**Background**
Owners of small gardens want a lawn that stays short without laying a boundary wire or putting up an antenna. We need a wire-free robotic lawn mower for lawns of about 500 m². It works alone among roots, toys, flower beds and people, stays outdoors all season, and returns to our existing dock.

**Goals**
- Cut a 200 mm swath. The owner sets the height from the controls, at least from 35 to 70 mm.
- Cover 500 m² on one charge, running 2.5 h at a mean of 36 W from an 18 V system.
- Climb a 20° grass bank and drive through 800 mm passages.
- Notice an obstacle at a push of 25 N or less, and survive a full-speed knock.
- Stop the blades within 2 s when the stop control is pressed or the mower is lifted (IEC 60335-2-107).

**Constraints**
- No larger than 700 × 450 × 320 mm and no heavier than 13 kg, so that one person can carry it.
- Electronics protected to IP66; outer surfaces stand years of sun, rain and wet grass.
- Dock: a plug 60 wide and 14 high, 45 proud of the dock's face, centred 144 above the ground, with two sprung pins 46 apart (mm), 24 V and 3 A. The mower may arrive 15 mm off to the side and 6 mm off in height.
- 30,000 a year.
- Works cost of at most €190, for a shelf price near €600.
- We are a garden-appliance maker with our own assembly hall and test field. We and our regular suppliers cover sheet metal, tube work, machining, die casting, extrusion, plastics and rubber processing, heat treatment, coating and board assembly. Motors, cells, bearings and fasteners come from catalogues.

---

**Grip on a 20° bank**

I plan for 11.5 kg, or 113 N. With a rolling resistance of 0.1, the bank asks for 113 × (0.342 + 0.094) = 49 N. Two 240 mm wheels share it: 49 × 0.12 / 2 = 2.9 N m each. A bought 18 V, 20 W brushless gearmotor with a 120:1 planetary gives 3.5 N m rated and 7 N m peak. At 36 rpm it moves the mower at 0.45 m/s.

Four driven wheels would grip best. They cost two more gearmotors of 0.8 kg each and scrub the turf in every turn, so the €190 speaks against them. That leaves two driven wheels and two swivel casters, and the question of which end leads. Driven wheels at the back gain load uphill, but then 80 mm casters meet every root first. On a 30 mm root a 240 mm wheel touches 41° from its lowest point, and an 80 mm caster at 75°, where it mostly stops. The big wheels go in front and steer by their difference in speed.

The price is uphill grip. I estimate the centre of mass at 85 mm behind the axle and 147 mm up. The trailing casters touch the ground 325 mm behind the axle, so on the bank the driven wheels carry 113 × (240 cos 20° − 147 sin 20°) / 325 = 61 N. They need a friction of 49 / 61 = 0.8. Hence tall lugs, in two staggered rows of 16.

The battery stands between the casters. Over the axle it would move the centre of mass about 16 mm forward, and the mower would tip on its nose at 25° instead of 30°. That is too close to a 20° descent with braking.

Each wheel sits on a 12 mm hexagon, 24 mm long. At the 7 N m peak half of each flat bears, with a mean pressure of 7,000 / (6 × 3.46 × 24 × 1.73) = 8 MPa on the polypropylene rim. The gearmotor's reaction goes into four moulded bosses 31.1 mm from the axle, 7,000 / 31.1 = 225 N in all. The flange's nose, which holds the output bearings, ends 17.5 mm inboard of the tyre's middle, which keeps the overhang short.

**Cutting 200 mm on 36 W**

Run time fixes the pack: 36 × 2.5 = 90 Wh. Ten 18650 cells of 2.5 Ah would hold just that when new and only 72 Wh when worn to 80 %. I take 3.5 Ah cells of the same size, at a higher price: 18 V and 7 Ah, or 126 Wh. Driving on the flat takes roughly 10 W and the electronics 5 W, so about 20 W is left for cutting.

A rigid bar passes every stone strike to its shaft. I take a disc with three swinging stainless blades, 35 × 18 × 0.6 mm, which fold back. At 2,800 rpm each 2.3 g blade pulls on its pivot with 0.0023 × 293² × 0.082 = 16 N, while its M4 shoulder screw in a brass insert shears only above 2,000 N; a stone strike is to be tested. A 50 W motor drives the disc directly with 0.17 N m. A belt would add a second bearing set and wear in wet clippings.

The disc hangs 146 mm behind the axle, clear of the gearmotors and inside the wheels' track. The wheels stand 204 mm from the centre line, so at least 104 mm of grass stays uncut along a wall.

**A cutter that moves and a housing that stays dry**

Raising the whole body would move the dock contacts, so only the cutter moves. Its cup slides on two 8 mm stainless rods and rests on a holder screwed to the nut of a Tr8 × 2 screw. The thread's lead angle of about 5° is below its friction angle, so it holds without a brake. The guide is 38 mm long and the nut pushes 42 mm from the rods. It would jam only above a friction of 38 / (2 × 42) = 0.45, well above polymer bushes on steel. The geared motor lifts with 150 N at 2.5 mm/s; the cutter weighs about 11 N.

Because the cup only rests there, a root can push it up. The shield's skids, sloped at 35°, do that. A rubber bellows closes the opening round the cup.

Sealing the outer covers would mean sealing every seam round deck, camera and arches. I put most of the electronics in an inner tub and lid of PP-GF30, which hardly takes up water. One silicone ring, squeezed by 23 %, closes them with 16 screws. The keypad, the camera and the battery with its protection board sit outside it, each behind its own foam gasket; elsewhere the covers may leak.

Covers and lid shrink differently. Each top cover has one round locating socket, and its more distant screw holes are drawn out toward that socket. The shell's farthest hole, 521 mm away, is 7 mm long.

**Materials at 30,000 a year**

This volume pays for moulds, so most shaped pieces are injection moulded. Sunlit covers are ASA, and so is the black surround, as PC-ABS turns brittle in the sun. Skirts, tail band, liners and bumper are polypropylene, which the cost aim favours. Polypropylene, polycarbonate and PET turn brittle there too unless they are stabilised, so the outer polypropylene, display window, lamp lenses and keypad foil are UV-stabilised grades, slightly dearer. Motor cup, blade disc and caster forks are PA6-GF30. Blades, contacts and the camera's bracket are stamped, and the caster stems and axles cold headed.

**Seeing, touching and stopping**

A laser scanner would spend too much of the €190. One camera above the nose finds edges and obstacles, and wheel counts with an inertial unit, a chip in the middle of the driver board, fill the gaps.

The bumper slides back 7 mm on two acetal guides. Its springs start at 13 N for the pair and it trips at about 18 N. A full-speed knock carries 0.5 × 11.5 × 0.45² = 1.2 J. Rubber buffers take about 0.6 J, and the rest reaches the stops and the bumper itself.

The stop button is one end of a sprung lever. Two magnets in its tail sit over two Hall sensors under the lid, so no wire crosses the cover. Each sensor cuts the enable of all drives by itself. A lifted caster drops 8 mm and moves a magnet away from another Hall sensor. Shorted motor windings brake the disc.

**Leads, assembly and service**

Notched ribs hold the leads away from gears and cutter. The blade motor's lead hangs in a loop that follows the lift. Leads that leave the dry rooms pass sealing grommets. One trunk cable joins top and tub, so that the open top can stand beside it.

The tub is filled from the sides, below and above: gearmotors, casters, lift, cutter, driver board. The top is built on the lid, plugged in and screwed down. Battery, shield, disc and wheels follow, and the bumper comes last. In service the bumper comes off before the lid, because it covers the two foremost lid screws. Blades have a second hole and can be turned end for end.

**Check against the brief**

- Swath: met, 200 mm. Height: met, 30 to 80 mm for the 35 to 70 asked. At 80 mm only 2 mm of float is left over a root.
- 500 m² a charge: to be tested. Speed times swath gives 810 m² in 2.5 h, so 62 % of the path must be fresh grass.
- 2.5 h at 36 W and 18 V: met on paper, with 126 Wh for the 90 Wh needed; worn to 80 %, the pack still holds 101 Wh.
- 20° bank: missed. The torque is there, 2.9 of 3.5 N m, but the grip needs a friction of 0.8, and lugged rubber seldom finds more than 0.6 on wet grass. With 0.6 the mower climbs about 15°. Driving all four wheels would ask for 49 / 106 = 0.46, but at 11.5 + 2 × 0.8 = 13.1 kg it breaks the 13 kg limit and strains the uncosted €190: would you raise both, or would a bank of 15° do?
- 800 mm passage: met, with 196 mm each side. The tail sweeps about 390 mm round the axle's middle, so there is practically no room to turn round inside.
- Push of 25 N: met head-on at 18 N. Missed at a corner, 180 mm off centre: there the 70 mm guides need more than 25 N above a friction of about 0.05, as 18 / (1 − 0.054 × 2 × 180 / 70) = 25 N, and jam above 70 / (2 × 180) = 0.19, which acetal can reach; the sliders need a swivel on the bumper, then a test.
- Full-speed knock: to be tested. A rigid post at the outermost corner may press the bumper's end briefly against the tyre's lugs, 7 mm off at full travel; its bending has to be worked out.
- Blade stop within 2 s: missed when only the nose is raised, which is found only by the inertial unit and the unloaded wheels. This needs a front lift switch that cuts the blade motor's enable when the drive wheels unload; the travel this asks of the gearmotors' sealed mounting has to be worked out. With the stop button or lifted casters: to be tested.
- Size: met, 617 × 408 × 288 mm of 700 × 450 × 320. Mass: met on paper, 11.5 of 13 kg.
- IP66: to be tested, bellows and shaft seals first. Sun and weather: to be tested, on the ASA and the stabilised grades.
- Working alone: to be tested, the camera on edges, toys and dock, the shield's comb with the standard's foot probe.
- Dock: reach met, as the plug's 45 mm cover the 33 mm from the bumper's front to the contacts. The recess's mouth of 100 × 32 mm catches the plug 20 mm off sideways and 9 mm in height. The last 2 mm in height are missed: lifting the nose takes 113 × 240 / 524 = 52 N and unloads the driving wheels. The throat must grow from 78 × 22 to 90 × 26 mm, which also spares the last 6 mm sideways. The strips then meet both pins, and their 5 A plug suits the 3 A at 24 V.
- 30,000 a year: not shown. Moulded, stamped and headed pieces suit it; mould and assembly times are still to be worked out.
- €190: not costed, which is due before release. Two driven wheels, one camera, direct blade drive and polypropylene serve it.

One point stays open in the covers. In the sealed towers the screw slots stop at 5 mm to stay inside their O-rings, so the far screws of the surround and deck may pull their bosses slightly sideways. The farthest needs 6.5 mm, and so wider O-rings and bosses.

The model that follows has neither a front lift switch nor a drive on all four wheels, nor the other changes named above. The switch, those changes and your answer on the bank hold up its release.

design.py (build123d, millimetres) builds the pieces and their assembly, and ends with product, the parts list, where each made piece names the folder of its shop programs. Its other words: bodies: what moves as one, the first standing still; joins: how the copies of a body hold; joints: a tree, each at 0 in the pose drawn; holds_by: the pair that keeps a setting, or hand, or load; lifted: off the floor for this move; stops: copies that meet at the end of a range; couples: gears, screws, belts and cables; followers: pushed along until they touch; rolls: how it runs on the floor; springs: their two ends; cables: drawn only; order: each copy with the way it comes from, and how far; show: about six seconds of the product at work; along: threaded on before the wire is fixed; slings: cloth or cord fast to two bodies; in_place: wound, tied or threaded where it sits; yearly: how many are made in a year; spec: the ratings, loads, sizes and flows of such a product; drives: what moves each axis; unit: two parts of one bought reducer or screw. Part 1 of 4:

FILE: design.py
"""Wire-free robotic lawn mower: front-wheel drive, camera guided, 200 mm cut. x forward from the drive axle, y to the left, z up."""
import functools
import math

from build123d import *


# ---------------------------------------------------------------- sizes: outer covers
WALL = 3  # shell, surround, deck, tail band, skirts and bumper
SEAM = 0.4  # gap between neighbouring covers
DRAFT = 1
AXLE_Z = 120
ARCH_R = 129
NOSE_HEM_Z, TAIL_HEM_Z, FOOT_Z = 122, 143, 112  # the shell's lower edge ahead of and behind the wheel; where its loft begins
SHOULDER_R = 5
FACET_X, FACET_Z, FACET_SLOPE = 131, 229, 40  # the surround's flat front, which carries the pod
DECK_Z, DECK_SLOPE = 284, 3.3  # the deck's flat top above the axle, falling to the rear

# The left half of the body's feature lines, nose to tail. None: the point lies on the facet.
#    hem       scoop  shoulder       crown  surround's edge  belly lip  deck's foot      deck's top
LINES = [
    ((219, 0), 0, (208, 0, 165), 8, (140, 0, 231), 0, 9, (62, 0, 282), (42, 0)),
    ((219, 55), 0, (208, 52, 165), 8, (138, 30, 231), 0, 9, (62, 18, 282), (42, 15)),
    ((217, 105), 0, (207, 100, 168), 8, (130, 60, None), 0, 9, (62, 36, 282), (41, 30)),
    ((213, 145), 0, (203, 139, 173), 7, (121, 86, None), 0, 9, (61, 53, 282), (39, 43)),
    ((204, 172), 1, (194, 163, 181), 6, (113, 104, 242), 2, 7, (57, 68, 281), (35, 54)),
    ((187, 189), 2, (178, 180, 193), 5, (101, 118, 247), 3, 5, (50, 81, 280), (28, 63)),
    ((160, 197), 1.5, (153, 190, 207), 4, (85, 129, 254), 3, 3, (39, 91, 279), (18, 70)),
    ((120, 200), 0, (116, 194, 228), 4, (63, 136, 260), 2, 2, (22, 98, 277), (3, 75)),
    ((72, 201), 0, (70, 196, 249), 3, (34, 140, 265), 1, 2, (0, 101, 275), (-17, 78)),
    ((18, 201), 0, (18, 197, 260), 3, (-3, 141, 267), 1, 2, (-30, 102, 272), (-42, 79)),
    ((-38, 201), 0, (-38, 197, 255), 3, (-46, 143, 264), 1, 2, (-66, 102, 268), (-72, 79)),
    ((-92, 200), 0, (-91, 196, 237), 2, (-91, 149, 255), 1, 2, (-106, 102, 263), (-106, 79)),
    ((-141, 195), 0, (-140, 190, 212), 1, (-138, 160, 234), 2, 2, (-146, 102, 258), (-142, 79)),
    ((-190, 183), 0, (-189, 177, 204), 0, (-186, 166, 211), 4, 2, (-186, 102, 252), (-177, 79)),
    ((-240, 170), 0, (-238, 164, 199), 0, (-237, 160, 202), 4, 5, (-224, 101, 247), (-209, 78)),
    ((-288, 158), 0, (-286, 152, 194), 0, (-285, 148, 197), 3, 11, (-260, 98, 242), (-238, 76)),
    ((-331, 146), 0, (-328, 140, 190), 0, (-326, 136, 193), 2, 19, (-293, 90, 238), (-263, 70)),
    ((-357, 129), 0, (-352, 124, 188), 0, (-349, 121, 191), 1, 19, (-305, 78, 236), (-274, 61)),
    ((-373, 103), 0, (-367, 100, 187), 0, (-363, 98, 190), 1, 19, (-313, 62, 235), (-280, 48)),
    ((-380, 56), 0, (-374, 55, 186), 0, (-370, 54, 189), 1, 18, (-316, 33, 234), (-283, 26)),
    ((-381, 0), 0, (-375, 0, 186), 0, (-371, 0, 189), 1, 18, (-317, 0, 234), (-284, 0)),
]
CREASES = (3, 16, 18)  # rows at which the surround has a corner
# Tail band and skirts, from row 11 back: height of the band's crease, depth and height of the waist, reach and height of the ledge.
TAIL_LINES = [(85, 2, 76, 0, 70), (90, 3, 79, 0, 72), (114, 9, 92, 1, 74), (123, 12, 96, 2, 72), (123, 12, 95, 3, 70),
              (122, 12, 93, 3, 69), (122, 12, 92, 3, 68), (122, 12, 91, 3, 68), (122, 12, 91, 3, 68), (122, 12, 91, 3, 68)]
SKIRT_HEM_Z, TAIL_FRONT_X = 54, -127
# Bumper, rows 0 to 7: how far its lip stands out from the shell's hem.
BUMPER_REACH = [13, 13, 13, 13, 14, 10, 6, 3]
BUMPER_TOP_Z, BUMPER_LIP_Z, BUMPER_HEM_Z, BUMPER_END_X = 120, 103, 95, 134
BUMPER_SHELF = [40, 40, 38.8, 36.5, 35, 30, 22, 16]  # how far its shelf reaches in under the shell; knocked at a corner, it bears on the tub's nose
BUMPER_SPINE, BUMPER_STRUT = (181, 115, 105), (208, 185, 96)  # x and y of the rib's outer end, z of its lower edge
TOOTH_PITCH, TOOTH_COUNT, TOOTH_Z = 21, 14, 83
PORT_W, PORT_H, PORT_Z = 100, 32, 144  # charging recess in the nose

# Camera pod, side profile from the facet up its back, over its top and down its face
POD_BACK_X, POD_CREST_Z, POD_NOSE, POD_FACE_TILT = 103, 279, (154, 273), 8
POD_HALF, POD_TAPER, POD_R, POD_WALL = 54, 7, 7, 2.2
POD_GAP, POD_GASKET_AT, POD_GASKET = 1, -8.6, (52.8, 105.6, 6, 3, 1.5)  # closed-cell foam under the rim, squeezed by a third
LENS_Z, LENS_WINDOW, LAMP_AT, LAMP_WINDOW, PANE_T = 255, (23, 17), (27, -3), (20, 27), 1

# Deck
KEYPAD_X, KEYPAD_L, KEYPAD_W = -44, 82, 94
STOP_X, STOP_L, STOP_W, STOP_TOP_Z = -120, 46, 80, 288
HUMP_X, HUMP_L, HUMP_W, HUMP_Z = -206, 84, 76, 281
RAIN_X, RAIN_D = -270, 14

# Drive wheel: z runs outward along the axle from the wheel's inner face
WHEEL_Y, TYRE_W = 150, 47
TYRE_R, LUG_R, LUGS, LUG_ROOT, LUG_TIP = 109.5, 120, 16, 10, 6
RIM_R, RIM_WEB_Z, RIM_WALL = 105.5, 30, 3.5
COVER_R, COVER_WALL, COVER_FLOOR_Z, COVER_CREST_Z = 101, 2.2, 42, 49
COVER_RIDGE, COVER_VALLEY, SCALLOP, SCALLOP_DEPTH = (51, 49.5), (72, 44.5), (48, 16), 1.8  # r and z of the shoulder round the trim and of the valley; half axes of the dent between two arms
ARM_TIP_R, ARM_CROTCH_R, TRIM_TOP_Z, TRIM_TIP_Z = 98, 52, 54, 51.5
PAD_FROM, PAD_TO, PAD_HALF_IN, PAD_HALF_OUT, PAD_Z = 40, 93, 14, 20, 50.5
CAP_R = 24
RIGHT_WHEEL_ANGLE, LEFT_WHEEL_ANGLE = 20, 56

# ---------------------------------------------------------------- sizes: chassis
PILOT, CLEAR, BOSS = 3.1, 4.4, 8.6  # for 3.9 mm thread-forming screws
SMALL_PILOT, SMALL_CLEAR, SMALL_BOSS = 2.3, 3.3, 6.4  # for 2.9 mm ones
TINY_PILOT, TINY_CLEAR, TINY_BOSS = 1.75, 2.5, 5  # for 2.2 mm ones
TUB_WALL, TUB_DRAFT, TUB_R = 3.5, 1.5, 20
TUB_NOSE_X, TUB_HALF, TUB_TAIL_X = 172, 128, -340
TUB_PLAN = [(TUB_NOSE_X, -TUB_HALF), (TUB_NOSE_X, TUB_HALF), (-150, TUB_HALF), (TUB_TAIL_X, 106), (TUB_TAIL_X, -106), (-150, -TUB_HALF)]
KEEL_Z, STEP_X, BELLY_Z, RIM_Z = 88, -34, 115, 160  # underside in front, the step, underside over the blades, the sealing face
SKID_ROOMS = [(-28, 60), (-6, 26)]  # the step gives way to the shield's skids: up to x, within y
FLOOR_Z = BELLY_Z + TUB_WALL
FLANGE_W, FLANGE_T, LUG_D = 5.5, 4.5, 12
SEAL_OUT, GROOVE_W, GROOVE_DEPTH, SEAL_W, SEAL_H = 1, 3.8, 2.3, 2.4, 3  # the seal is squeezed by 23%
LID_SHOULDER_Z, LID_TOP_Z = 190, 244
LID_TOP_PLAN = [(75, -82), (75, 82), (-150, 82), (-255, 70), (-255, -70), (-150, -82)]
LID_FLANGE_Z, CEILING_Z = RIM_Z + TUB_WALL, LID_TOP_Z - TUB_WALL
TOWER_D, TOWER_BORE, TOWER_TOP, TOWER_GLAND, TOWER_RING = 14, 8.6, 3, (7.2, 0.75), (5, 1)  # the gland squeezes the O-ring by a quarter
# A cover's bosses enter the towers. The foremost pair locates it, the left socket round and the right one a slot; the others have play
TOWER_SOCKET, SOCKET_FITS, SOCKET_LEAD_INS = 2.5, (0.15, 1), (1.2, 0.8)
COVER_SCREW_D, SLOT_RATE, SHELL_BORE = 3.9, 0.006, 9.2  # cover and lid shrink unequally: sockets and screw holes are drawn out toward the round socket, by this share of their distance from it
LID_PINS, PIN_D, PIN_H = [(98, 138, -90), (-92, -138, 90)], 4.4, 8  # they locate the lid before it meets the seal
# Screw places on the left side: x, y, then the direction (degrees) in which the wall lies, or the height of the seat
LID_SCREWS = [(183, 80, 180), (148, 138, -90), (48, 138, -90), (-48, 138, -90), (-135, 138, -90), (-215, 132, -90), (-312, 120, -90), (-351, 40, 0)]
BAND_SCREWS, BAND_SEAT_Z = [(-175, 136, -90), (-250, 128, -90), (-351, 0, 0)], 141
SHELL_NOSE_SCREW, SHELL_TOWER, SHELL_TAIL_SCREWS = (184, 106, 180), (124, 137, 212), [(-282, 126, -90), (-353, 72, 0)]
SURROUND_TOWERS = [(92, 84, 238), (15, 116, 252), (-130, 116, 235), (-324, 45, 212)]
DECK_TOWERS = [(22, 66, 264), (-100, 68, 256), (-232, 58, 249)]
SKIRT_ROWS, SKIRT_SCREW_IN = (13, 15, 17, 19), 25
POD_SCREWS, SEALING_WASHER = [(7, 42), (-25, 41)], 1.2  # down the facet, across it
MOTOR_PAD_Y, MOTOR_BOLTS, MOTOR_D, MOTOR_FLANGE_T = 141, 22, 42, 4
MOTOR_DOWEL, MOTOR_DOWEL_PLAY, MOTOR_SLEEVE_D = (7, 2), 0.3, 7  # the tub's bosses enter the flange and take the torque; the flange's sleeves pass through the wheel well and take the screws' clamp
HEX_AF, HEX_PLAY, HUB_FROM_Z, HUB_D, SHAFT_SHOULDER = 12, 0.1, 8, 20, 0.5  # a shaft screw seats on its shoulder, and its spring washer clamps the plastic with 400 N
WELL_R, WELL_DEPTH, WELL_HEM, VENT_AT = 127.5, 45, 30, (-196, 16, LID_TOP_Z)
# The pack stands on edge between the casters, where it weights the tail. It has 0.8 mm of play on each side at its top and 2 at the mouth, and ahead of it lie its plug and the slack of its lead
BAY_X, BAY_L, BAY_W, BAY_TOP_Z, BAY_RIB_Y = -293, 55.6, 103.9, 186, 38
PACK_SIZE, PACK_X, PACK_Z, PACK_PLAY = (39.5, 100, 71), -299, 111.5, 0.8
PACK_PLUG, PACK_PLUG_AT, PACK_GROMMET = (6.4, 14.4, 28), (22.9, -28, 18), (-273.5, 28, BAY_TOP_Z + TUB_WALL)  # a mated XT30(2+2) pair
HATCH_SIZE, HATCH_SCREWS, HATCH_GAP, HATCH_RIB_PITCH = (90, 116, 13), [(BAY_X + k * 39, 40) for k in (1, -1)], 2, 16
GUIDE_Y, GUIDE_BACK_X, GUIDE_W, GUIDE_TOP_Z, GUIDE_SCREWS, GUIDE_SCREW_OFF = 96, 72, 16.6, 104, (86, 159), 17
SLIDER_BACK_X, SLIDER_NOSE_X, SLIDER_SCREW_X, SLIDER_MAGNET_X, PEG_X, PEG_SIZE, BUMPER_TRAVEL = 100, 202, 195, 116, 150, (18, 4.2), 7
PORT_BACK_X, PORT_THROAT, PORT_SCREW_Y, PORT_SEAT_X, CONTACT_SCREW, CONTACT_T = 199, (78, 22), 68, 195, (57, 9), 0.8
CONTACT_RIBS, CONTACT_RIB_H = (11, 23, 35), 18  # ribs on the tub's nose back each strip where the dock presses
PACK_LEAD, CAMERA_LEAD, CHARGE_LEAD, RAIN_LEAD, TRUNK_LEAD, CHARGE_LEAD_Y, RAIN_LEAD_Y = 4, 3, 2, 1.4, 7, 1.5, 1.2
MOTOR_LEAD, LIFT_MOTOR_LEAD, HALL_LEAD = 5, 4, 3
# Notched ribs hold the leads clear of the cutter and the lift's gears. A notch is narrower than its lead by CLAMP_PINCH; a lane is a lead's y
CLAMP_T, CLAMP_LIP, CLAMP_EDGE, CLAMP_PINCH, CLAMP_LEAD_IN = 2, 4, 5, 0.12, 0.4
TUB_CLAMPS, TUB_LEAD_Z, LIFT_LANE, HOME_LANE, PACK_LANE, CASTER_LANE = (-200, -125, -50), 150, 94, 100, 106, 112
LID_CLAMPS, LID_LEAD_Z, STOP_LANE, RAIN_LANES = (-222, -172, -92), 230.4, 50, (-45, -41)
FRAME_CLAMP_X, BLADE_LEAD_Z, BLADE_LANE = -98, 227, -25
CHARGE_LEAD_Z, GROMMET_HOLE, CAMERA_GROMMET, POD_GROMMET, RAIN_GROMMET = 143, 12, (117, 0, 226), (117, 0, 243), (-196, -16, LID_TOP_Z)
MAGNET_D, MAGNET_T, MAGNET_SUNK = 8, 3, 0.5  # each has its south pole toward its sensor; with a stop or caster magnet the other way up, the blade does not start
GUIDE_ROOF_Z = GUIDE_TOP_Z + TUB_WALL
SLIDER_W, SLIDER_H = GUIDE_W - 0.3, GUIDE_TOP_Z - KEEL_Z - 0.5  # acetal does not swell, and the play passes grit
PLATE_SIZE, PLATE_X, PLATE_T = (96, 46), 121, 1.5
BUFFER_D, BUFFER_FOOT, BUFFER_STROKE = 10, 2, 3  # a rubber buffer of 90 Shore A in each spring takes the end of the travel: 0.6 J at 430 N for the pair
BUMPER_SPRING = (14, 1, SLIDER_BACK_X - GUIDE_BACK_X - BUFFER_FOOT)  # outside, wire, fitted length
CONTACT_SIZE, CONTACT_TAB, CONTACT_BEND_R, CONTACT_RELIEF, CONTACT_GAP = (58, 28), (4.8, 12), 1.6, (3.4, 3.9), 3  # the tab takes a 4.8 x 0.8 push-on receptacle
HATCH_GASKET = (BAY_L + 6, BAY_W + 6, 6, 4, 3)  # closed-cell foam, squeezed by a third
PACK_PAD, PAD_GAP = (25, 60, 5), 3.5
HATCH_Z = BELLY_Z - HATCH_GAP
ARMS = (0, 120, 240)
WEB_TOP_Z = RIM_WEB_Z + RIM_WALL
CAP_BARB_Z, CAP_BARB, CAP_FINGER = COVER_FLOOR_Z - 0.55, 0.65, 11  # a finger lies between two slots, each so many degrees from its middle
WHEEL_MOTOR_L, WHEEL_SHAFT_END = 108, WHEEL_Y + WEB_TOP_Z - SHAFT_SHOULDER - MOTOR_PAD_Y

# ---------------------------------------------------------------- sizes: casters
CASTER_X, CASTER_Y, CASTER_R, CASTER_W, CASTER_TRAIL, CASTER_DROP = -303, 80, 40, 26, 22, 8
CASTER_BEARING = (10, 26, 8, 15.1)  # 6000: bore, outside, width, inner ring
CASTER_SEAT_Z, CASTER_TOP_Z, CASTER_CAP_Z, CASTER_CAP_SCREW, KEEPER_R = 100, 140, 158.5, 23.5, 17
SEAT_PRESS = 0.08  # bearings and the lift bush in their moulded seats; each is also shut in
FORK_CROWN_Z, FORK_GAP, FORK_T, STEM_TOP_Z, AXLE_D = 84, 30, 4, 151.5, 6
STEM_COLLAR_Z, STEM_CLIP_Z = CASTER_SEAT_Z - 2, CASTER_TOP_Z + CASTER_DROP
STEM_D, STEM_COLLAR_D, STEM_GROOVE = CASTER_BEARING[0] - 0.2, 14, (8, 1.05)  # the groove takes a DIN 6799 clip
CAP_ROOF, CLIP_T = 2.6, 1
DROP_SPRING = (14, 0.7, CASTER_CAP_Z - CAP_ROOF - STEM_CLIP_Z - CLIP_T)
AXLE_GRIP, AXLE_L, AXLE_HEAD, AXLE_GROOVE = 39.4, 42.5, (10, 2), (5, 0.75)

# ---------------------------------------------------------------- sizes: cutting unit
SPINDLE_X, CUT_Z, CUT_RANGE, CUT_D = -146, 50, (30, 80), 200  # the blades stand at CUT_Z; the cutter's own heights below count from them, the others from the ground
BLADE_L, BLADE_W, BLADE_T, BLADE_PIVOT_R, BLADE_HOLE, BLADE_BEVEL = 35, 18, 0.6, 75, 6.3, 15
DISC_R, DISC_Z, DISC_HUB_Z, HUB_AF, HUB_TOP_Z = 84, 0.9, 8, 17, 21
INSERT_HOLE, INSERT_L = 5.6, 8  # for an M4 heat-set insert, 6.3 over its knurl
SHIELD_R, SHIELD_WALL, SHIELD_SCREW_R, SHIELD_HEM_Z = 109, 2.5, 34, -4
COMB_PITCH, COMB_SLOT, SKID_ANGLE, SKID_T = 15, 9, 35, 2.6
SKID_REACH = [(137, 121), (135, 121), (115, 104), (115, 95), (109, 91), (108, 84)]  # ahead and behind, from the middle outward; keel and casters limit them
CUP_Z, CUP_R, CUP_PLATE_Z, CUP_TOP_Z, SLEEVE_Z, SLEEVE_TOP_Z = 22, 42, 121, 125, 97, 135
BLADE_MOTOR_D, BLADE_MOTOR_L, BLADE_MOTOR_PCD, SPINDLE_D = 52, 58, 38, 8
COLLAR_R, COLLAR_H, SPIGOT_H, BELLOWS_R, BELLOWS_FOLDS = 48, 8, 3, 58, 5
BELLOWS_FLANGE, RING_GAP, RING_R, RING_SCREW_R, RING_SEAT_Z, RING_EAR_T = (63.5, 2), 3, 59, 70, 128, 2.5  # the ring squeezes the bellows' flange and beads by a quarter
BEAD_R, BEAD_TIP, BEAD_FLANK, BEAD_HEIGHTS = RING_R + 1.6, 0.6, 17, (0.5, 1.5)  # the lower bead seals on the floor; the upper one keeps it pressed between the screws
# The rods stand between the nut and the cutter's weight, 1.1 guide lengths from the nut; there a push on the skids has hardly any moment about them
SLEEVE_AT, ROD_D, ROD_FOOT_Z, ROD_SEAT_Z, ROD_TOP_Z, ROD_SLOT, LIFT_R = (-34, 68), 8, 107, 125, 229, 1, 76
LIFT_X, LIFT_LEAD, LIFT_BEARING, LIFT_BEARING_Z = SPINDLE_X - LIFT_R, 2, (5, 16, 5, 8.5), 121  # Tr8 x 2 on a 625 bearing
SLEEVES = [SLEEVE_AT, (SLEEVE_AT[0], -SLEEVE_AT[1])]
RODS = [*((SPINDLE_X + x, y) for x, y in SLEEVES), (LIFT_X, -32)]
LEGS, LEG_FOOT_Z, FRAME_Z, FRAME_T = [(-91, 62), (-204, 64)], 133, 218, 4
MODULE, GEAR_TEETH, PINION_TEETH, GEAR_Z, GEAR_W, GEAR_FLANGE_R, GEAR_H = 1, 40, 20, 225, 6, 23.5, 8
LIFT_MOTOR_Y, LIFT_MOTOR_PCD = MODULE * (GEAR_TEETH + PINION_TEETH) / 2, 17
HOLDER_H, NUT_PCD, HOME_AT = 10, 16, (-243, 16)
HOLDER_Z, LIFT_RANGE = CUT_Z + CUP_PLATE_Z - HOLDER_H, [h - CUT_Z for h in CUT_RANGE]
ROD_SEATS = [ROD_SEAT_Z, ROD_SEAT_Z, HOLDER_Z + LIFT_RANGE[0]]  # the third rod's seat and socket end the nut's travel
ROD_SOCKETS = [FRAME_Z, FRAME_Z, HOLDER_Z + LIFT_RANGE[1] + HOLDER_H - 1]
BUSH_SEAT_D, BUSH_PLAY = 10 - SEAT_PRESS, 0.08  # a pressed polymer bush is made to run on h9 bar
BLADE_TIP = 24.6  # from the pivot, so that the corners sweep CUT_D
BLADE_HOLES = (0, 2 * BLADE_TIP - BLADE_L)  # the second hole lets the blade be turned end for end
BLADE_MOTOR_Z, SPINDLE_END_Z = CUP_Z + WALL, DISC_HUB_Z + WALL + 1
BELLOWS_ENDS, BELLOWS_CUFF, BELLOWS_WALL, TIE_W = (FLOOR_Z, CUT_Z + CUP_PLATE_Z), 8, 1.2, 7
ROD_L, ROD_CHAMFER, ROD_LEAD_IN = ROD_TOP_Z - ROD_FOOT_Z, 1, 1.2
FRAME_PLAN = [(-80, -70), (-80, 70), (RODS[0][0], 79), (-214, 73), (-240, 42), (-240, -42), (-214, -73), (RODS[0][0], -79)]
LIFT_MOTOR_L, LIFT_CLIP_Z = 64, GEAR_Z + GEAR_H + 0.1

# ---------------------------------------------------------------- sizes: controls and boards
# The stop button is one end of a lever that rocks on the lid. The magnets in its tail rest over the sensors (19 mT); pressed anywhere, it lifts both by 5.2 (6.5 mT), and trips after 1.8
STOP_PIVOT, STOP_SWING, STOP_MAGNET, STOP_SPRING_Y, STOP_SEAT_Z, STOP_POST_Z = (-180, 263), 5, (-240, 38), 26, 268, 254
STOP_DRAFT, STOP_WALL, STOP_GAPS, LEVER_HALF, ARM_W, TRUNNION_D, TRUNNION_END, STOP_SCREW_Y = 4, 2.4, (0.5, 1.4), 44, 12, 5, 49.8, 52.6
COLLAR_X, COLLAR_L, COLLAR_W, COLLAR_Z, LID_HATCH = -39, 96, 114, 247.4, (-65, 24, 40)
FOIL_T, DISPLAY_X, DISPLAY_SIZE, KEY_X, KEY_YS, KEY_HOLE, BUZZER_AT = 0.2, -28, (24, 46), -68, (-27, -9, 9, 27), 14, (-52, -28)
PCB_T, HALL_BOSS_H = 1.6, 6
HALL_SIZE, HALL_HOLES, HALL_CHIP_Y, HALL_SOCKET = (32, 20), [(-11.5, 0), (11.5, 0)], -6, (0, 5)
DRIVER_AT, DRIVER_SIZE, DRIVER_HOLES = (97, 0, 108), (120, 160), [(x, y) for x in (-52, 52) for y in (-48, 48)]
COMPUTER_AT, COMPUTER_SIZE, COMPUTER_HOLES = (0, 0, CEILING_Z - 8), (90, 104), [(x, y) for x in (-40, 40) for y in (-47, 47)]
SOC_SIZE, SINK_SIZE, SINK_HOLES = (14, 1.6), (40, 56, 14), [(0, -23), (0, 23)]
KEYPAD_AT, KEYPAD_SIZE, KEYPAD_HOLES = (-39, 0, 268.5), (82, 100), [(x, y) for x in (-33, 33) for y in (-43, 43)]
CAMERA_BACK, CAMERA_SCREW_Y, SHEET_T = 18, 20, 1
BRACKET_BEND, BRACKET_R, BRACKET_FOOT, BRACKET_HALF, BRACKET_NECK, BRACKET_TOP, BRACKET_WINDOW = 90 - FACET_SLOPE + POD_FACE_TILT, 1.5, 14, 47, 28, 11, (16, 10)
STOP_SPRING = (10, 0.7, STOP_SEAT_Z - LID_TOP_Z)
SADDLE_TOP_Z = STOP_PIVOT[1] + TRUNNION_D / 2 + 0.1
DECK_GASKET = (COLLAR_L - 2, COLLAR_W - 2, 9, 7, 5)  # foam, squeezed by a third
SINK_X, DISPLAY_H = -14, 8
# Long, wide, high, high with the plug. No two sockets of a board that differ in voltage or job take the same plug
SOCKETS = {"Power socket": (11.8, 8.5, 9.4, 16), "Charge socket": (6.7, 7.4, 9.9, 17), "Motor socket": (15.7, 7.4, 9.9, 17), "Blade socket": (18.7, 7.4, 9.9, 17), "Trunk socket": (37.4, 5.8, 7, 9.8),
           "Sensor socket": (31.9, 4.5, 6, 8), "Six-pin socket": (13.9, 4.5, 6, 8), "Three-pin socket": (7.9, 4.5, 6, 8), "Rain socket": (5.9, 4.5, 6, 8), "Camera socket": (15.8, 4.3, 4.2, 7)}
# Sockets on the boards: reference, piece, x, y, turn
DRIVER_SOCKETS = [
    ("J1", "Power socket", -52, 0, 90), ("J2", "Charge socket", 52, 25, 90),
    ("J3", "Motor socket", -52, 66, 90), ("J4", "Motor socket", -52, -66, 90), ("J5", "Blade socket", -52, -25, 90),
    ("J6", "Six-pin socket", -54, 25, 90), ("J7", "Trunk socket", 53, -20, -90), ("J8", "Sensor socket", 8, -74, 0),
]
COMPUTER_SOCKETS = [("J1", "Trunk socket", 38, 22, 90), ("J2", "Camera socket", 38, -10, 90), ("J3", "Six-pin socket", -40, -24, 90),
                    ("J4", "Three-pin socket", -40, -6, 90), ("J5", "Three-pin socket", -40, 6, 90), ("J6", "Rain socket", -40, 24, 90)]
KEYPAD_SOCKET = (-20, 0)
INERTIAL_SIZE = (3, 2.5, 0.9)  # in the middle of the driver board, away from its screws


# ---------------------------------------------------------------- modelling helpers
UP = Vector(0, 0, 1)
ON_FLOOR = (Align.CENTER, Align.CENTER, Align.MIN)
HANGING = (Align.CENTER, Align.CENTER, Align.MAX)


def tan(degrees):
    return math.tan(math.radians(degrees))


def polar(r, degrees, at=(0, 0)):
    return at[0] + r * math.cos(math.radians(degrees)), at[1] + r * math.sin(math.radians(degrees))


def both_sides(rows):
    """Each row (x, y, ...) on the left and on the right."""
    return [(x, side * y, *rest) for x, y, *rest in rows for side in ((1, -1) if y else (1,))]


def post(at, d, root, tip, draft=DRAFT):
    """A drafted round along z, d across at its tip and wider toward its root."""
    plane, h = Plane((at[0], at[1], root), z_dir=(0, 0, tip - root)), abs(tip - root)
    return Solid.make_cone(d / 2 + h * tan(draft), d / 2, h, plane) if draft else Solid.make_cylinder(d / 2, h, plane)


def bore(at, d, z0, z1):
    return post(at, d, z0, z1, 0)


def lead_in(at, d, mouth, way, size=0.5):
    """The chamfer at the mouth of a hole that runs along way (1: up)."""
    return post(at, d - 0.2, mouth - way * 0.1, mouth + way * (size + 0.1), 45)


def pilots(places, mouth, deep, d=PILOT):
    """Chamfered holes, d across at the mouth: drafted where a screw forms its thread, straight where they are seats."""
    way, draft = 1 if deep > 0 else -1, 0.5 if d <= PILOT else 0
    return [post(at, d - 2 * abs(deep) * tan(draft), mouth - way * 0.1, mouth + deep, draft).fuse(lead_in(at, d, mouth, way, 0.5 if d > 3 else 0.3)) for at in places]


def slotted(at, home, width, length, root, tip, taper=0):
    """A hole that is drawn out to length on the line to home; round where its width is enough."""
    with BuildPart() as hole:
        with BuildSketch(Plane.XY.offset(root)):
            with Locations(at[:2]):
                if round(length - width, 2) > 0:
                    SlotOverall(length, width, rotation=math.degrees(math.atan2(home[1] - at[1], home[0] - at[0])))
                else:
                    Circle(width / 2)
        extrude(amount=tip - root, taper=taper)
    return hole.part.solid()


def outline(points, radius, z=0.0, inset=0.0):
    """A convex polygon (counter-clockwise) with round corners, moved in by inset."""
    corners = [Vector(x, y, z) for x, y in points]
    ways = [(b - a).normalized() for a, b in zip(corners, corners[1:] + corners[:1])]
    r, arcs = max(radius - inset, 0.4), []
    for k, corner in enumerate(corners):
        n0, n1 = UP.cross(ways[k - 1]), UP.cross(ways[k])
        centre = corner + (n0 + n1) * ((r + inset) / (1 + n0.dot(n1)))
        arcs.append([centre - n.normalized() * r for n in (n0, n0 + n1, n1)])
    return Wire([e for a, b in zip(arcs, arcs[1:] + arcs[:1]) for e in (Edge.make_three_point_arc(*a), Edge.make_line(a[2], b[0]))])


def rectangle(at, length, width):
    return [(at[0] + i * length / 2, at[1] + j * width / 2) for i, j in ((1, -1), (1, 1), (-1, 1), (-1, -1))]


def block(points, radius, root, tip, draft=DRAFT, inset=0.0):
    """A drafted prism on a rounded polygon, at size at its root and narrower toward its tip."""
    if not draft:
        return Solid.extrude(Face(outline(points, radius, root, inset)), (0, 0, tip - root))
    return Solid.make_loft([outline(points, radius, root, inset), outline(points, radius, tip, inset + abs(tip - root) * tan(draft))], ruled=True)


def rib(a, b, t, root, tip, draft=0.5):
    """A drafted rib from a to b, t thick at its tip."""
    length, h = math.dist(a[:2], b[:2]), abs(tip - root)
    grow = h * tan(draft)
    with BuildPart() as wedge:
        with BuildSketch(Plane.XY.offset(root)):
            Rectangle(length + 2 * grow, t + 2 * grow)
        with BuildSketch(Plane.XY.offset(tip)):
            Rectangle(length, t)
        loft(ruled=True)
    return wedge.part.solid().rotate(Axis.Z, math.degrees(math.atan2(b[1] - a[1], b[0] - a[0]))).translate(((a[0] + b[0]) / 2, (a[1] + b[1]) / 2, 0))


def turned(profile):
    """A solid of revolution about z from (r, z) points."""
    with BuildPart() as round_part:
        with BuildSketch(Plane.XZ):
            Polygon(*profile, align=None)
        revolve(axis=Axis.Z)
    return round_part.part.solid()


def ring(half, creased=False):
    """The closed feature line through the left half's points and their mirror images, as six splines."""
    points = half + [Vector(p.X, -p.Y, p.Z) for p in half[-2:0:-1]]
    n = len(points)
    breaks = [-CREASES[0], *CREASES, *(n - k for k in CREASES[::-1])]
    heading = lambda k: (points[(k + 1) % n] - points[k - 1]) / 2
    return Wire([Edge.make_spline([points[k % n] for k in range(a, b + 1)], None if creased else [heading(a % n), heading(b % n)], parameters=list(range(b - a + 1)), scale=False) for a, b in zip(breaks, breaks[1:])])


def skinned(*bands, caps=()):
    """A solid whose faces are lofted through each band of rings; caps: flat rings that close it."""
    faces = [f for band in bands for f in Shell.make_loft(band, ruled=len(band) == 2).faces()]
    return Solid(Shell(faces + [Face(cap) for cap in caps]))


def along(half):
    """The heading of a feature line at each of its points."""
    points = [Vector(half[1].X, -half[1].Y, half[1].Z), *half, Vector(half[-2].X, -half[-2].Y, half[-2].Z)]
    return [((b - p).normalized() + (p - a).normalized()).normalized() for a, p, b in zip(points, points[1:], points[2:])]


def shifted(half, inward=0.0, up=0.0):
    """A feature line moved inward in plan and upward; either may be a list, one for each point."""
    each = lambda v: v if isinstance(v, list) else [v] * len(half)
    return [p + UP.cross(t).normalized() * i + UP * u for p, t, i, u in zip(half, along(half), each(inward), each(up))]


def level(half, z):
    return [Vector(p.X, p.Y, z) for p in half]


def between(a, b, bulge=None):
    """The line midway from a to b, standing out from their chord by bulge."""
    middle = [(p + q) / 2 for p, q in zip(a, b)]
    return [m + t.cross(q - p).normalized() * h for m, t, p, q, h in zip(middle, along(middle), a, b, bulge or [0] * len(a))]


def beneath(half, a, b, wall):
    """The line that lies one wall below half, on the surface that runs from a to b."""
    return [p - UP * (wall / max(abs(t.cross(v - u).normalized().Z), 0.62)) for p, t, u, v in zip(half, along(half), a, b)]


def toward(a, b, distance):
    return [p + (q - p).normalized() * min(distance, 0.35 * (q - p).length) for p, q in zip(a, b)]


def blend(before, corner, after, radius):
    """Three lines that round the crease at corner."""
    a, b = toward(corner, before, radius), toward(corner, after, radius)
    return a, [(p + q) / 4 + c / 2 for p, c, q in zip(a, corner, b)], b


def facet_z(x):
    return FACET_Z + (FACET_X - x) * tan(FACET_SLOPE)


def deck_z(x):
    return DECK_Z + x * tan(DECK_SLOPE)


DECK_PLANE = Plane((0, 0, DECK_Z), x_dir=(1, 0, tan(DECK_SLOPE)), z_dir=(-tan(DECK_SLOPE), 0, 1))
FACET_PLANE = Plane((FACET_X, 0, FACET_Z), x_dir=(1, 0, -tan(FACET_SLOPE)), z_dir=(tan(FACET_SLOPE), 0, 1))
POD_FACE = Plane((POD_NOSE[0] - (POD_NOSE[1] - LENS_Z) * tan(POD_FACE_TILT), 0, LENS_Z), x_dir=(0, 1, 0), z_dir=(1, 0, -tan(POD_FACE_TILT)))
HEM = [Vector(*row[0], NOSE_HEM_Z if row[0][0] > 0 else TAIL_HEM_Z) for row in LINES]
SHOULDER = [Vector(row[2]) for row in LINES]
EDGE = [Vector(x, y, z or facet_z(x)) for x, y, z in (row[4] for row in LINES)]
DECK_FOOT = [Vector(row[7]) for row in LINES]
DECK_EDGE = [Vector(*row[8], deck_z(row[8][0])) for row in LINES]


def spread(half, z=None, factor=3.0):
    """A feature line scaled in plan about the middle of the body."""
    return [Vector(-80 + (p.X + 80) * factor, p.Y * factor, p.Z if z is None else z) for p in half]


def screw_boss(at, seat, top, body, size=(BOSS, PILOT)):
    """A boss that hangs from a cover down to seat, and its pilot hole; body is what lies under the cover's mid-wall."""
    under = min(p.Z for p, _ in body.find_intersection_points(Axis((at[0], at[1], 0), UP)) if p.Z > seat)
    return post(at, size[0], top, seat, 0.5) & body, pilots([at], seat, under - 2 - seat, size[1])[0]


def add_bosses(places, body, size=(BOSS, PILOT)):
    bosses, pilots = zip(*(screw_boss(p, p[2], 300, body, size) for p in places))
    add([s for boss in bosses for s in boss.solids()])
    add(pilots, mode=Mode.SUBTRACT)


def add_within(solids, body):
    add([s for solid in solids for s in (solid & body).solids()])


# ---------------------------------------------------------------- shell
def shell_lines(depth):
    """Foot, flank, shoulder, crown and edge of the shell, depth below its outer face."""
    foot = [h + (h - s) * ((h.Z - FOOT_Z) / (s.Z - h.Z)) for h, s in zip(HEM, SHOULDER)]
    flank = between(foot, SHOULDER, [-row[1] for row in LINES])
    crown = between(SHOULDER, EDGE, [row[3] for row in LINES])
    if not depth:
        return foot, flank, SHOULDER, crown, EDGE
    shoulder = shifted(SHOULDER, depth, [-depth * (0.8 if (e - s).length > 20 else 1.2) for s, e in zip(SHOULDER, EDGE)])
    edge = shifted(EDGE, -0.07 * depth, [b.Z - e.Z for b, e in zip(beneath(EDGE, crown, EDGE, depth), EDGE)])
    return shifted(foot, depth), shifted(flank, depth), shoulder, between(shoulder, edge, [row[3] for row in LINES]), edge


@functools.cache
def shell_body():
    """All that lies under the shell's mid-wall."""
    foot, flank, shoulder, crown, edge = shell_lines(WALL * 0.6)
    rings = [ring(level(foot, FOOT_Z - 4)), ring(flank), ring(shoulder), ring(crown), ring(shifted(edge, 0.6), True), ring(spread(edge, 230, 0.3), True)]
    return skinned(rings[:3], rings[2:5], rings[4:], caps=[rings[0], rings[-1]])


@functools.cache
def hem_cut(lift=0.0):
    """What lies below the shell's hem and inside its wheel arches."""
    with BuildPart() as cut:
        with BuildSketch(Plane.XZ) as side:
            Polygon((-600, 0), (500, 0), (500, NOSE_HEM_Z + lift), (0, NOSE_HEM_Z + lift), (0, TAIL_HEM_Z + lift), (-600, TAIL_HEM_Z + lift), align=None)
            with Locations((0, AXLE_Z)):
                Circle(ARCH_R + lift)
            fillet([v for v in side.vertices() if abs(v.X - ARCH_R) < 1], 9 - lift)
        extrude(amount=400, both=True)
    return cut.part.solid()


def port_window():
    with BuildPart() as window:
        with BuildSketch(Plane.YZ.offset(PORT_BACK_X + 4)):
            with Locations((0, PORT_Z)):
                RectangleRounded(PORT_W - 0.5, PORT_H - 0.5, 5)
        with BuildSketch(Plane.YZ.offset(PORT_BACK_X + 84)):
            with Locations((0, PORT_Z)):
                RectangleRounded(PORT_W + 5, PORT_H + 5, 7.75)
        loft()
    return window.part.solid()


def pod_notch(gap, z0, z1):
    """The outline of the pod's foot where the shell closes round it."""
    front = POD_FACE.origin.X - (LENS_Z - FACET_Z) * tan(POD_FACE_TILT) + 0.4
    return block(rectangle((front - 15, 0), 30, 2 * POD_HALF), POD_R - 2, z0, z1, 0, -gap)


def shell_opening(floor, inset=0.0):
    """The room that stands upright inside the shell's upper edge."""
    rings = [ring(level(shifted(EDGE, inset - 0.1), z), True) for z in (floor, 300)]
    return skinned(rings, caps=rings)


def make_shell():
    foot, flank, shoulder, crown, edge = shell_lines(0)
    rounded = [ring(line) for line in blend(flank, shoulder, crown, SHOULDER_R)]
    inner = [ring(line, k == 4) for k, line in enumerate(shell_lines(WALL))]
    foot, edge, body = ring(foot), ring(edge, True), shell_body()
    with BuildPart() as shell:
        add(skinned([foot, ring(flank), rounded[0]], rounded, [rounded[2], ring(crown), edge], [edge, inner[4]], inner[:1:-1], inner[2::-1], [inner[0], foot]))
        add([hem_cut(), port_window(), pod_notch(SEAM, 205, 250)], mode=Mode.SUBTRACT)
        # Bosses, and the ribs that tie them to the wall
        add_bosses(both_sides([(*SHELL_NOSE_SCREW[:2], LID_FLANGE_Z), SHELL_TOWER]), body)
        for x, y, way in screw_places(SHELL_TAIL_SCREWS):
            web = rib(polar(3, way + 180, (x, y)), polar(45, way + 180, (x, y)), 2, LID_FLANGE_Z + 45, LID_FLANGE_Z + 2)
            add_within([web - shell_opening(LID_FLANGE_Z + 21)], body)
            add(post((x, y), BOSS, LID_FLANGE_Z + 21, LID_FLANGE_Z, 0.5))
            add(pilots([(x, y)], LID_FLANGE_Z, 18), mode=Mode.SUBTRACT)
        add_within([rib((198, y), (222, y), 1.5, 200, 150) for y in (-128, -92, 92, 128)], body)
    return shell.part


def screw_places(rows):
    return [(x, side * y, side * way) for x, y, way in rows for side in ((1, -1) if y else (1,))]


# ---------------------------------------------------------------- top surround
def surround_lines(depth):
    """Edge, belly, crest and inner edge of the surround, depth below its outer face."""
    front = CREASES[0] + 1
    on_facet = lambda half: [Vector(p.X, p.Y, facet_z(p.X)) for p in half[:front]] + half[front:]
    edge = on_facet(shifted(EDGE, SEAM))
    crest = on_facet(shifted(DECK_FOOT, [-row[6] for row in LINES], [-0.15 * row[6] for row in LINES]))
    belly = between(edge, crest, [row[5] for row in LINES])
    belly[front - 1] -= Vector(0, 7, 0)  # the facet's corner curves in toward the pod
    lines = [edge, on_facet(belly), crest, DECK_FOOT]
    if not depth:
        return lines
    drop = [depth / math.cos(math.radians(FACET_SLOPE))] * front + [p.Z - q.Z for p, q in zip(belly, beneath(belly, edge, crest, depth))][front:]
    lines = [shifted(line, 0, [-d for d in drop]) for line in lines[:3]] + [shifted(DECK_FOOT, -0.07 * depth, -1.1 * depth)]
    lines[0] = [p + (q - p).normalized() * 0.1 * depth for p, q in zip(lines[0], lines[1])]
    return lines


@functools.cache
def surround_body(reach=1.04):
    """All that lies under the surround's mid-wall, out to reach times its outline."""
    edge, belly, crest, top = surround_lines(WALL / 2)
    edge = [p - (q - p).normalized() * 0.6 for p, q in zip(edge, belly)]
    rings = [ring(line, True) for line in (spread(edge, 100, reach), spread(edge, None, reach), edge, belly, crest, shifted(top, 0.6), spread(top, 260, 0.3))]
    return skinned(rings[:2], rings[1:3], rings[2:5], rings[4:6], rings[5:], caps=[rings[0], rings[-1]])


def facet_slab(top, bottom):
    return Solid.make_box(200, 200, top - bottom, FACET_PLANE.offset(bottom)).translate(FACET_PLANE.x_dir * -100 + Vector(0, -100, 0))


def make_surround():
    outer, inner = ([ring(line, True) for line in surround_lines(depth)] for depth in (0, WALL))
    with BuildPart() as surround:
        add(skinned(outer[:3], outer[2:], [outer[3], inner[3]], inner[:1:-1], inner[2::-1], [inner[0], outer[0]]))
        # The tongue under the pod, the level seat of the camera lead's grommet and the bosses
        add((pod_notch(-1.5, 200, 260) & facet_slab(-0.02, 0.02 - WALL)).solids())
        seat, middle = POD_GROMMET[2], FACET_PLANE.offset(-WALL / 2)
        add([post(POD_GROMMET, 19.4, seat - 16, seat).split(middle), post(POD_GROMMET, 21.6, seat + 12, seat - TUB_WALL).split(middle, Keep.BOTTOM)])
        add([post(POD_GROMMET, 16.6, seat + 12, seat), post(POD_GROMMET, 14.6, seat - 20, seat - TUB_WALL), bore(POD_GROMMET, GROMMET_HOLE, seat - 5, seat + 1)], mode=Mode.SUBTRACT)
        add([bore(tuple(FACET_PLANE.from_local_coords((u, v, -WALL / 2))), 5.2, 205, 265) for u, v in both_sides(POD_SCREWS)], mode=Mode.SUBTRACT)
        add_bosses(both_sides(SURROUND_TOWERS), surround_body())
    return surround.part


# ---------------------------------------------------------------- control deck
def deck_lines(depth):
    foot = shifted(DECK_FOOT, SEAM)
    if not depth:
        return foot, DECK_EDGE
    lower = [p + (q - p).normalized() * 0.1 * depth for p, q in zip(beneath(foot, foot, DECK_EDGE, depth), DECK_EDGE)]
    return lower, [Vector(p.X, p.Y, deck_z(p.X) - depth) for p in shifted(DECK_EDGE, depth / 3)]


def hump(depth):
    """The low mound behind the stop button."""
    plan = rectangle((HUMP_X, 0), HUMP_L, HUMP_W)
    return Solid.make_loft([outline(plan, 28, HUMP_Z - depth - drop, depth / 3 - out) for drop, out in ((17, 19), (9, 11), (3, 3), (0, -5))])


@functools.cache
def deck_body(depth, reach=1.05):
    """All that lies depth under the deck, out to reach times its outline."""
    foot, edge = deck_lines(depth)
    foot = [p - (q - p).normalized() * 0.6 for p, q in zip(foot, edge)]
    rings = [ring(spread(foot, 150, reach), True), ring(spread(foot, None, reach), True), ring(foot, True), ring(edge)]
    return skinned(*zip(rings, rings[1:]), caps=[rings[0], rings[-1]])


def stop_opening():
    """It leaves the button more room ahead, where it swings to."""
    gap, ahead = STOP_GAPS
    return block(rectangle((STOP_X + (ahead - gap) / 2, 0), STOP_L + ahead - gap, STOP_W), 11, deck_z(STOP_X) - 2 * WALL, deck_z(STOP_X) + WALL, STOP_DRAFT, -gap - 0.2)


def deck_slab(length, width, x, radius, top, bottom):
    """A rounded rectangle between two planes parallel to the deck's top."""
    return DECK_PLANE * block(rectangle((x, 0), length, width), radius, bottom, top, 0)


def collar(inset, root, tip, draft):
    return block(rectangle((COLLAR_X, 0), COLLAR_L, COLLAR_W), 10, tip, root, -draft, inset)

def make_deck():
    foot, edge = deck_lines(0)
    rounded = [ring(line) for line in blend(foot, edge, [Vector(p.X, p.Y, deck_z(p.X)) for p in shifted(edge, 12)], 3)]
    foot, lower, under = ring(foot, True), ring(deck_lines(WALL)[0], True), ring(deck_lines(WALL)[1])
    body = deck_body(WALL / 2)
    with BuildPart() as deck:
        add(skinned([foot, rounded[0]], rounded, [foot, lower], [lower, under], caps=[rounded[2], under]))
        add(hump(0).split(DECK_PLANE.offset(-WALL / 2)))
        add(hump(WALL), mode=Mode.SUBTRACT)
        add_within([collar(0, 300, COLLAR_Z, 0.5) - collar(2, 301, COLLAR_Z - 1, -0.5)], body)  # the collar seals the keypad's room
        add(stop_opening(), mode=Mode.SUBTRACT)
        add([deck_slab(KEYPAD_L + 0.6, KEYPAD_W + 0.6, KEYPAD_X, 8.3, 2, -FOIL_T), deck_slab(RAIN_D + 0.4, RAIN_D + 0.4, RAIN_X, RAIN_D / 2, 2, -0.8)], mode=Mode.SUBTRACT)
        add(block(rectangle((DISPLAY_X, 0), *DISPLAY_SIZE), 3, 270, 290, 0, -0.5), mode=Mode.SUBTRACT)
        # The foil bends into the holes over the keys, and lets the buzzer's sound through a fifth one
        add([*(bore((KEY_X, y), KEY_HOLE, 270, 290) for y in KEY_YS), bore(BUZZER_AT, 10, 270, 290), bore(tuple(DECK_PLANE.from_local_coords((RAIN_X, 0, -2))), 10.2, 255, 275)], mode=Mode.SUBTRACT)
        add_bosses(both_sides(DECK_TOWERS), body)
        add_bosses([(KEYPAD_AT[0] + x, y, KEYPAD_AT[2] + PCB_T) for x, y in KEYPAD_HOLES], body, (TINY_BOSS, TINY_PILOT))
    return deck.part


STOP_AXIS = Axis((STOP_PIVOT[0], 0, STOP_PIVOT[1]), (0, 1, 0))
STOP_SPRINGS, STOP_MAGNETS, STOP_SCREWS = (both_sides([at]) for at in ((STOP_X, STOP_SPRING_Y), STOP_MAGNET, (STOP_PIVOT[0], STOP_SCREW_Y)))


def stop_cap(depth):
    top = DECK_PLANE.offset(STOP_TOP_Z - deck_z(STOP_X + STOP_L / 2) - depth + 0.2)
    with BuildPart() as cap:
        add(block(rectangle((STOP_X, 0), STOP_L, STOP_W), 11, STOP_PIVOT[1] - depth, 295, STOP_DRAFT, depth * (1 - tan(STOP_DRAFT)) - 0.75))
        split(bisect_by=top, keep=Keep.BOTTOM)
        chamfer(cap.faces().sort_by(Axis.Z)[-1].edges(), 3 - depth / 2)
    return cap.part.solid()


def under_lever(lift=0.0):
    """All that lies below the lever's plate, which falls toward its tail, raised by lift."""
    x, z = STOP_PIVOT
    with BuildPart() as room:
        with BuildSketch(Plane.XZ):
            Polygon((0, 200), (0, z + lift), (x - 6, z + lift), (STOP_MAGNET[0] + 8, z - 7 + lift), (-320, z - 7 + lift), (-320, 200), align=None)
        extrude(amount=100, both=True)
    return room.part.solid()


def cross(at, width, root, tip):
    """Two crossed ribs: a spring's seat or spigot, which holds no water."""
    return [rib(polar(width / 2, way, at), polar(-width / 2, way, at), 1.4, root, tip) for way in (0, 90)]


def make_stop_button():
    (x, z), tail, roof = STOP_PIVOT, STOP_MAGNET[0] - ARM_W / 2, STOP_TOP_Z - 2.4
    with BuildPart() as button:
        # The lever with its two arms, trunnions, ribs and magnet cups
        add(block(rectangle(((tail + STOP_X) / 2, 0), STOP_X - tail, 2 * LEVER_HALF), ARM_W / 2 - 0.5, z - 8, z + STOP_WALL + 1, 0.5))
        add(under_lever(STOP_WALL), mode=Mode.INTERSECT)
        add([under_lever(), block(rectangle((x - 56, 0), 100, 2 * (LEVER_HALF - ARM_W)), 8, z + 5, z - 9, 0.5)], mode=Mode.SUBTRACT)
        add(stop_cap(0))
        add(stop_cap(STOP_WALL), mode=Mode.SUBTRACT)
        webs = [*(rib((tail + 9, y), (STOP_X - STOP_L / 2 + 3, y), 1.8, z + 1, z - 11) for _, y in STOP_MAGNETS), *(rib((at, -STOP_MAGNET[1]), (at, STOP_MAGNET[1]), 1.8, z + 1, z - 7) for at in (x, STOP_X - STOP_L / 2 - 2))]
        add_within([*webs, *(post(at, 10.8, z, LID_TOP_Z, 0.5) for at in STOP_MAGNETS)], under_lever(STOP_WALL / 2))
        for side in (1, -1):
            add(Plane((x, 0, z), z_dir=(0, side, 0)) * turned([(0, STOP_MAGNET[1]), (TRUNNION_D / 2, STOP_MAGNET[1]), (TRUNNION_D / 2, TRUNNION_END - 0.3), (TRUNNION_D / 2 - 0.3, TRUNNION_END), (0, TRUNNION_END)]))
        add([s for at in STOP_MAGNETS for s in (magnet_seat(at, LID_TOP_Z, 1, sunk=MAGNET_SUNK), post(at, 6.4, LID_TOP_Z, z - 7, 0.5))], mode=Mode.SUBTRACT)
        # Each spring's spigot lands flat on the lid's and ends the stroke
        landing = block(rectangle((STOP_X, 0), 30, STOP_W), 1, LID_TOP_Z, STOP_POST_Z, 0).rotate(STOP_AXIS, -STOP_SWING)
        add([s - landing for at in STOP_SPRINGS for s in (*cross(at, 12, roof, STOP_SEAT_Z), *cross(at, 7.6, roof, STOP_POST_Z))])
    return button.part


def magnet_seat(at, mouth, way, play=0.1, sunk=0.0):
    return bore(at, MAGNET_D + play, mouth, mouth + way * (MAGNET_T + sunk)).fuse(lead_in(at, MAGNET_D + play, mouth, way, 0.3))


def make_keypad_foil():
    with BuildPart() as foil:
        with BuildSketch():
            RectangleRounded(KEYPAD_L, KEYPAD_W, 8)
            with Locations((DISPLAY_X - KEYPAD_X, 0)):
                RectangleRounded(DISPLAY_SIZE[0] + 0.4, DISPLAY_SIZE[1] + 0.4, 3.2, mode=Mode.SUBTRACT)
        extrude(amount=FOIL_T)
    return foil.part


def make_display_window():
    plan = rectangle((0, 0), *DISPLAY_SIZE)
    with BuildPart() as window:
        add([block(plan, 3, -1.5, 0, 0, -3.5), block(plan, 3, 0, WALL)])
        add(block(plan, 3, -1.5, WALL - 1.5, DRAFT, 1.5), mode=Mode.SUBTRACT)
    return window.part


def make_rain_sensor():
    with BuildPart() as plug:
        add(turned([(0, 2), (RAIN_D / 2 - 0.5, 2), (RAIN_D / 2, 1.5), (RAIN_D / 2, 0), (4.9, 0), (4.9, -2), (0, -2)]))
        add([bore((0, y), 2.08, -3, 3) for y in (-2.4, 2.4)], mode=Mode.SUBTRACT)
    return plug.part


# ---------------------------------------------------------------- camera pod
def pod_body(depth):
    face_x = lambda z: POD_NOSE[0] - (POD_NOSE[1] - z) * tan(POD_FACE_TILT)
    back_z, lean = facet_z(POD_BACK_X), tan(FACET_SLOPE + 3)
    with BuildPart() as pod:
        with BuildSketch(Plane.XZ):
            Polygon((POD_BACK_X - 30 * lean, back_z - 30), (face_x(180), 180), POD_NOSE, (POD_BACK_X + (POD_CREST_Z - back_z) * lean, POD_CREST_Z), align=None)
            if depth:
                offset(amount=-depth, kind=Kind.INTERSECTION)
        extrude(amount=80, both=True)
        for side in (1, -1):
            split(bisect_by=Plane(FACET_PLANE.origin + Vector(0, side * (POD_HALF - depth), 0), z_dir=Vector(0, side, 0) + FACET_PLANE.z_dir * tan(POD_TAPER)), keep=Keep.BOTTOM)
        fillet([e for e in pod.edges() if e.bounding_box().max.Z > 265], POD_R - depth)
        split(bisect_by=FACET_PLANE.offset(-depth), keep=Keep.TOP)
    return FACET_PLANE.to_local_coords(pod.part.solid())


POD_FRONT = FACET_PLANE.location.inverse() * POD_FACE.location
POD_PANES = [((0, 0), LENS_WINDOW), (LAMP_AT, LAMP_WINDOW), ((-LAMP_AT[0], LAMP_AT[1]), LAMP_WINDOW)]


def pod_windows():
    """The stepped openings for the camera's glass and the two lamp lenses; their upper edges are bevelled along the mould's pull."""
    bevel = 2 * PANE_T / tan(FACET_SLOPE - POD_FACE_TILT - 2)
    recess = lambda u, v, w, h: Solid.make_loft([outline(rectangle((u, v), w, h), 3, -PANE_T, -0.15), outline(rectangle((u, v + bevel / 2), w, h + bevel), 3, PANE_T, -0.3)], ruled=True)
    return [POD_FRONT * s for at, size in POD_PANES for s in (recess(*at, *size), block(rectangle(at, *size), 3, -POD_WALL - 0.2, 0, 0, 2))]


def make_pod():
    """z stands square on the surround's facet, x runs down it."""
    with BuildPart() as pod:
        add(pod_body(0))
        add([pod_body(POD_WALL), *pod_windows()], mode=Mode.SUBTRACT)
        split(bisect_by=Plane.XY.offset(POD_GAP))
        # The front pair of bosses also clamps the camera's bracket; the tall rear pair has stepped holes
        front, rear = (both_sides([at]) for at in POD_SCREWS)
        add_within([*(post(at, BOSS - 1, 50, SHEET_T, 0.5) for at in front), *(post(at, BOSS - 1, 50, 0, 0.5) for at in rear)], pod_body(POD_WALL / 2))
        add([*pilots(front, SHEET_T, 16), *pilots(rear, 16, 21.5), *(post(at, CLEAR - 0.2, -0.1, 16, 0.5) for at in rear)], mode=Mode.SUBTRACT)
    return pod.part


def make_pod_gasket():
    return frame_gasket(*POD_GASKET)


def pane(size):
    with BuildPart() as flat:
        with BuildSketch():
            RectangleRounded(*size, 3)
        extrude(amount=PANE_T)
    return flat.part


def make_lamp_lens():
    return pane(LAMP_WINDOW)


def make_camera_glass():
    return pane(LENS_WINDOW)


def bracket_frame():
    """In the pod's frame: the point of the bracket behind the lens, its way up, its way forward, and where its foot's bend begins."""
    face = POD_FRONT * Pos(0, 0, -CAMERA_BACK - SHEET_T)
    centre, up, forward = face.position, face.y_axis.direction, face.z_axis.direction
    return centre, up, forward, centre.X - up.X * centre.Z / up.Z + (BRACKET_R + SHEET_T) * tan(BRACKET_BEND / 2)


def make_camera_bracket():
    """Holds the camera square behind the pod's face."""
    centre, up, forward, heel = bracket_frame()
    with BuildPart() as bracket:
        with BuildSketch(Plane.XZ):
            with BuildLine():
                top = centre + up * BRACKET_TOP
                FilletPolyline((BRACKET_FOOT, 0), (centre.X - up.X * centre.Z / up.Z, 0), (top.X, top.Z), radius=BRACKET_R + SHEET_T)
                offset(amount=SHEET_T, side=Side.RIGHT)
            make_face()
        extrude(amount=BRACKET_HALF, both=True)
        with Locations(*[(heel + 1 - 25, side * (BRACKET_NECK + 25), 0) for side in (1, -1)]):
            Box(50, 50, 120, mode=Mode.SUBTRACT)
        add([bore(at, CLEAR, -1, 2) for at in both_sides(POD_SCREWS[:1])], mode=Mode.SUBTRACT)
        with BuildSketch(Plane(centre, x_dir=(0, 1, 0), z_dir=forward)):
            RectangleRounded(*BRACKET_WINDOW, 2)
            with Locations((CAMERA_SCREW_Y, 0), (-CAMERA_SCREW_Y, 0)):
                Circle(1.7)
        extrude(amount=SHEET_T + 0.5, both=True, mode=Mode.SUBTRACT)
    return bracket.part


# ---------------------------------------------------------------- tail band, skirts and bumper
TAIL_ROWS = [TAIL_LINES[0]] * (len(LINES) - len(TAIL_LINES)) + TAIL_LINES


def plan_line(inward, z):
    """The shell's hem in plan, moved inward and set at height z."""
    return shifted(level(HEM, 0), inward, z)


def band_lines(depth, lift=0.0):
    """Top, crease and waist of the tail band."""
    return (plan_line(depth, TAIL_HEM_Z - SEAM + 10 * lift), plan_line([depth + (TAIL_HEM_Z - r[0]) * tan(DRAFT) for r in TAIL_ROWS], [r[0] + depth / 4 for r in TAIL_ROWS]),
            plan_line([depth + r[1] for r in TAIL_ROWS], [r[2] + lift for r in TAIL_ROWS]))


def skirt_lines(depth, lift=0.0):
    """Waist, ledge and hem of a skirt."""
    return (plan_line([1.15 * depth + r[1] for r in TAIL_ROWS], [r[2] - SEAM - lift for r in TAIL_ROWS]), plan_line([depth - r[3] for r in TAIL_ROWS], [r[4] - depth / 3 for r in TAIL_ROWS]),
            plan_line([depth - r[3] - 0.6 for r in TAIL_ROWS], SKIRT_HEM_Z - 10 * lift))


def hoop(outer, inner):
    rings = [ring(line) for line in (*outer, *inner[::-1])]
    return skinned(*zip(rings, rings[1:] + rings[:1]))


def filled(*lines):
    rings = [ring(line) for line in lines]
    return skinned(*zip(rings, rings[1:]), caps=[rings[0], rings[-1]])


@functools.cache
def band_body(lift=0.1):
    """All that lies inside the band's mid-wall, from lift above its waist."""
    lines = band_lines(WALL / 2, lift)
    return filled(*lines, spread(lines[-1], 104 + 20 * lift, 0.4))


@functools.cache
def skirt_body():
    """All that lies inside a skirt's mid-wall."""
    lines = skirt_lines(WALL / 2, 0.05)
    return filled(spread(lines[0], 70, 0.4), shifted(lines[0], WALL), *lines)


def skirt_screws():
    """Left side: x, y, height of the joint and the point just outside the hem that its ribs run toward."""
    inside = plan_line(SKIRT_SCREW_IN, 0)
    return [(inside[k].X, inside[k].Y, TAIL_ROWS[k][2] - 1.5, HEM[k] + (HEM[k] - inside[k]) * 0.3) for k in SKIRT_ROWS]
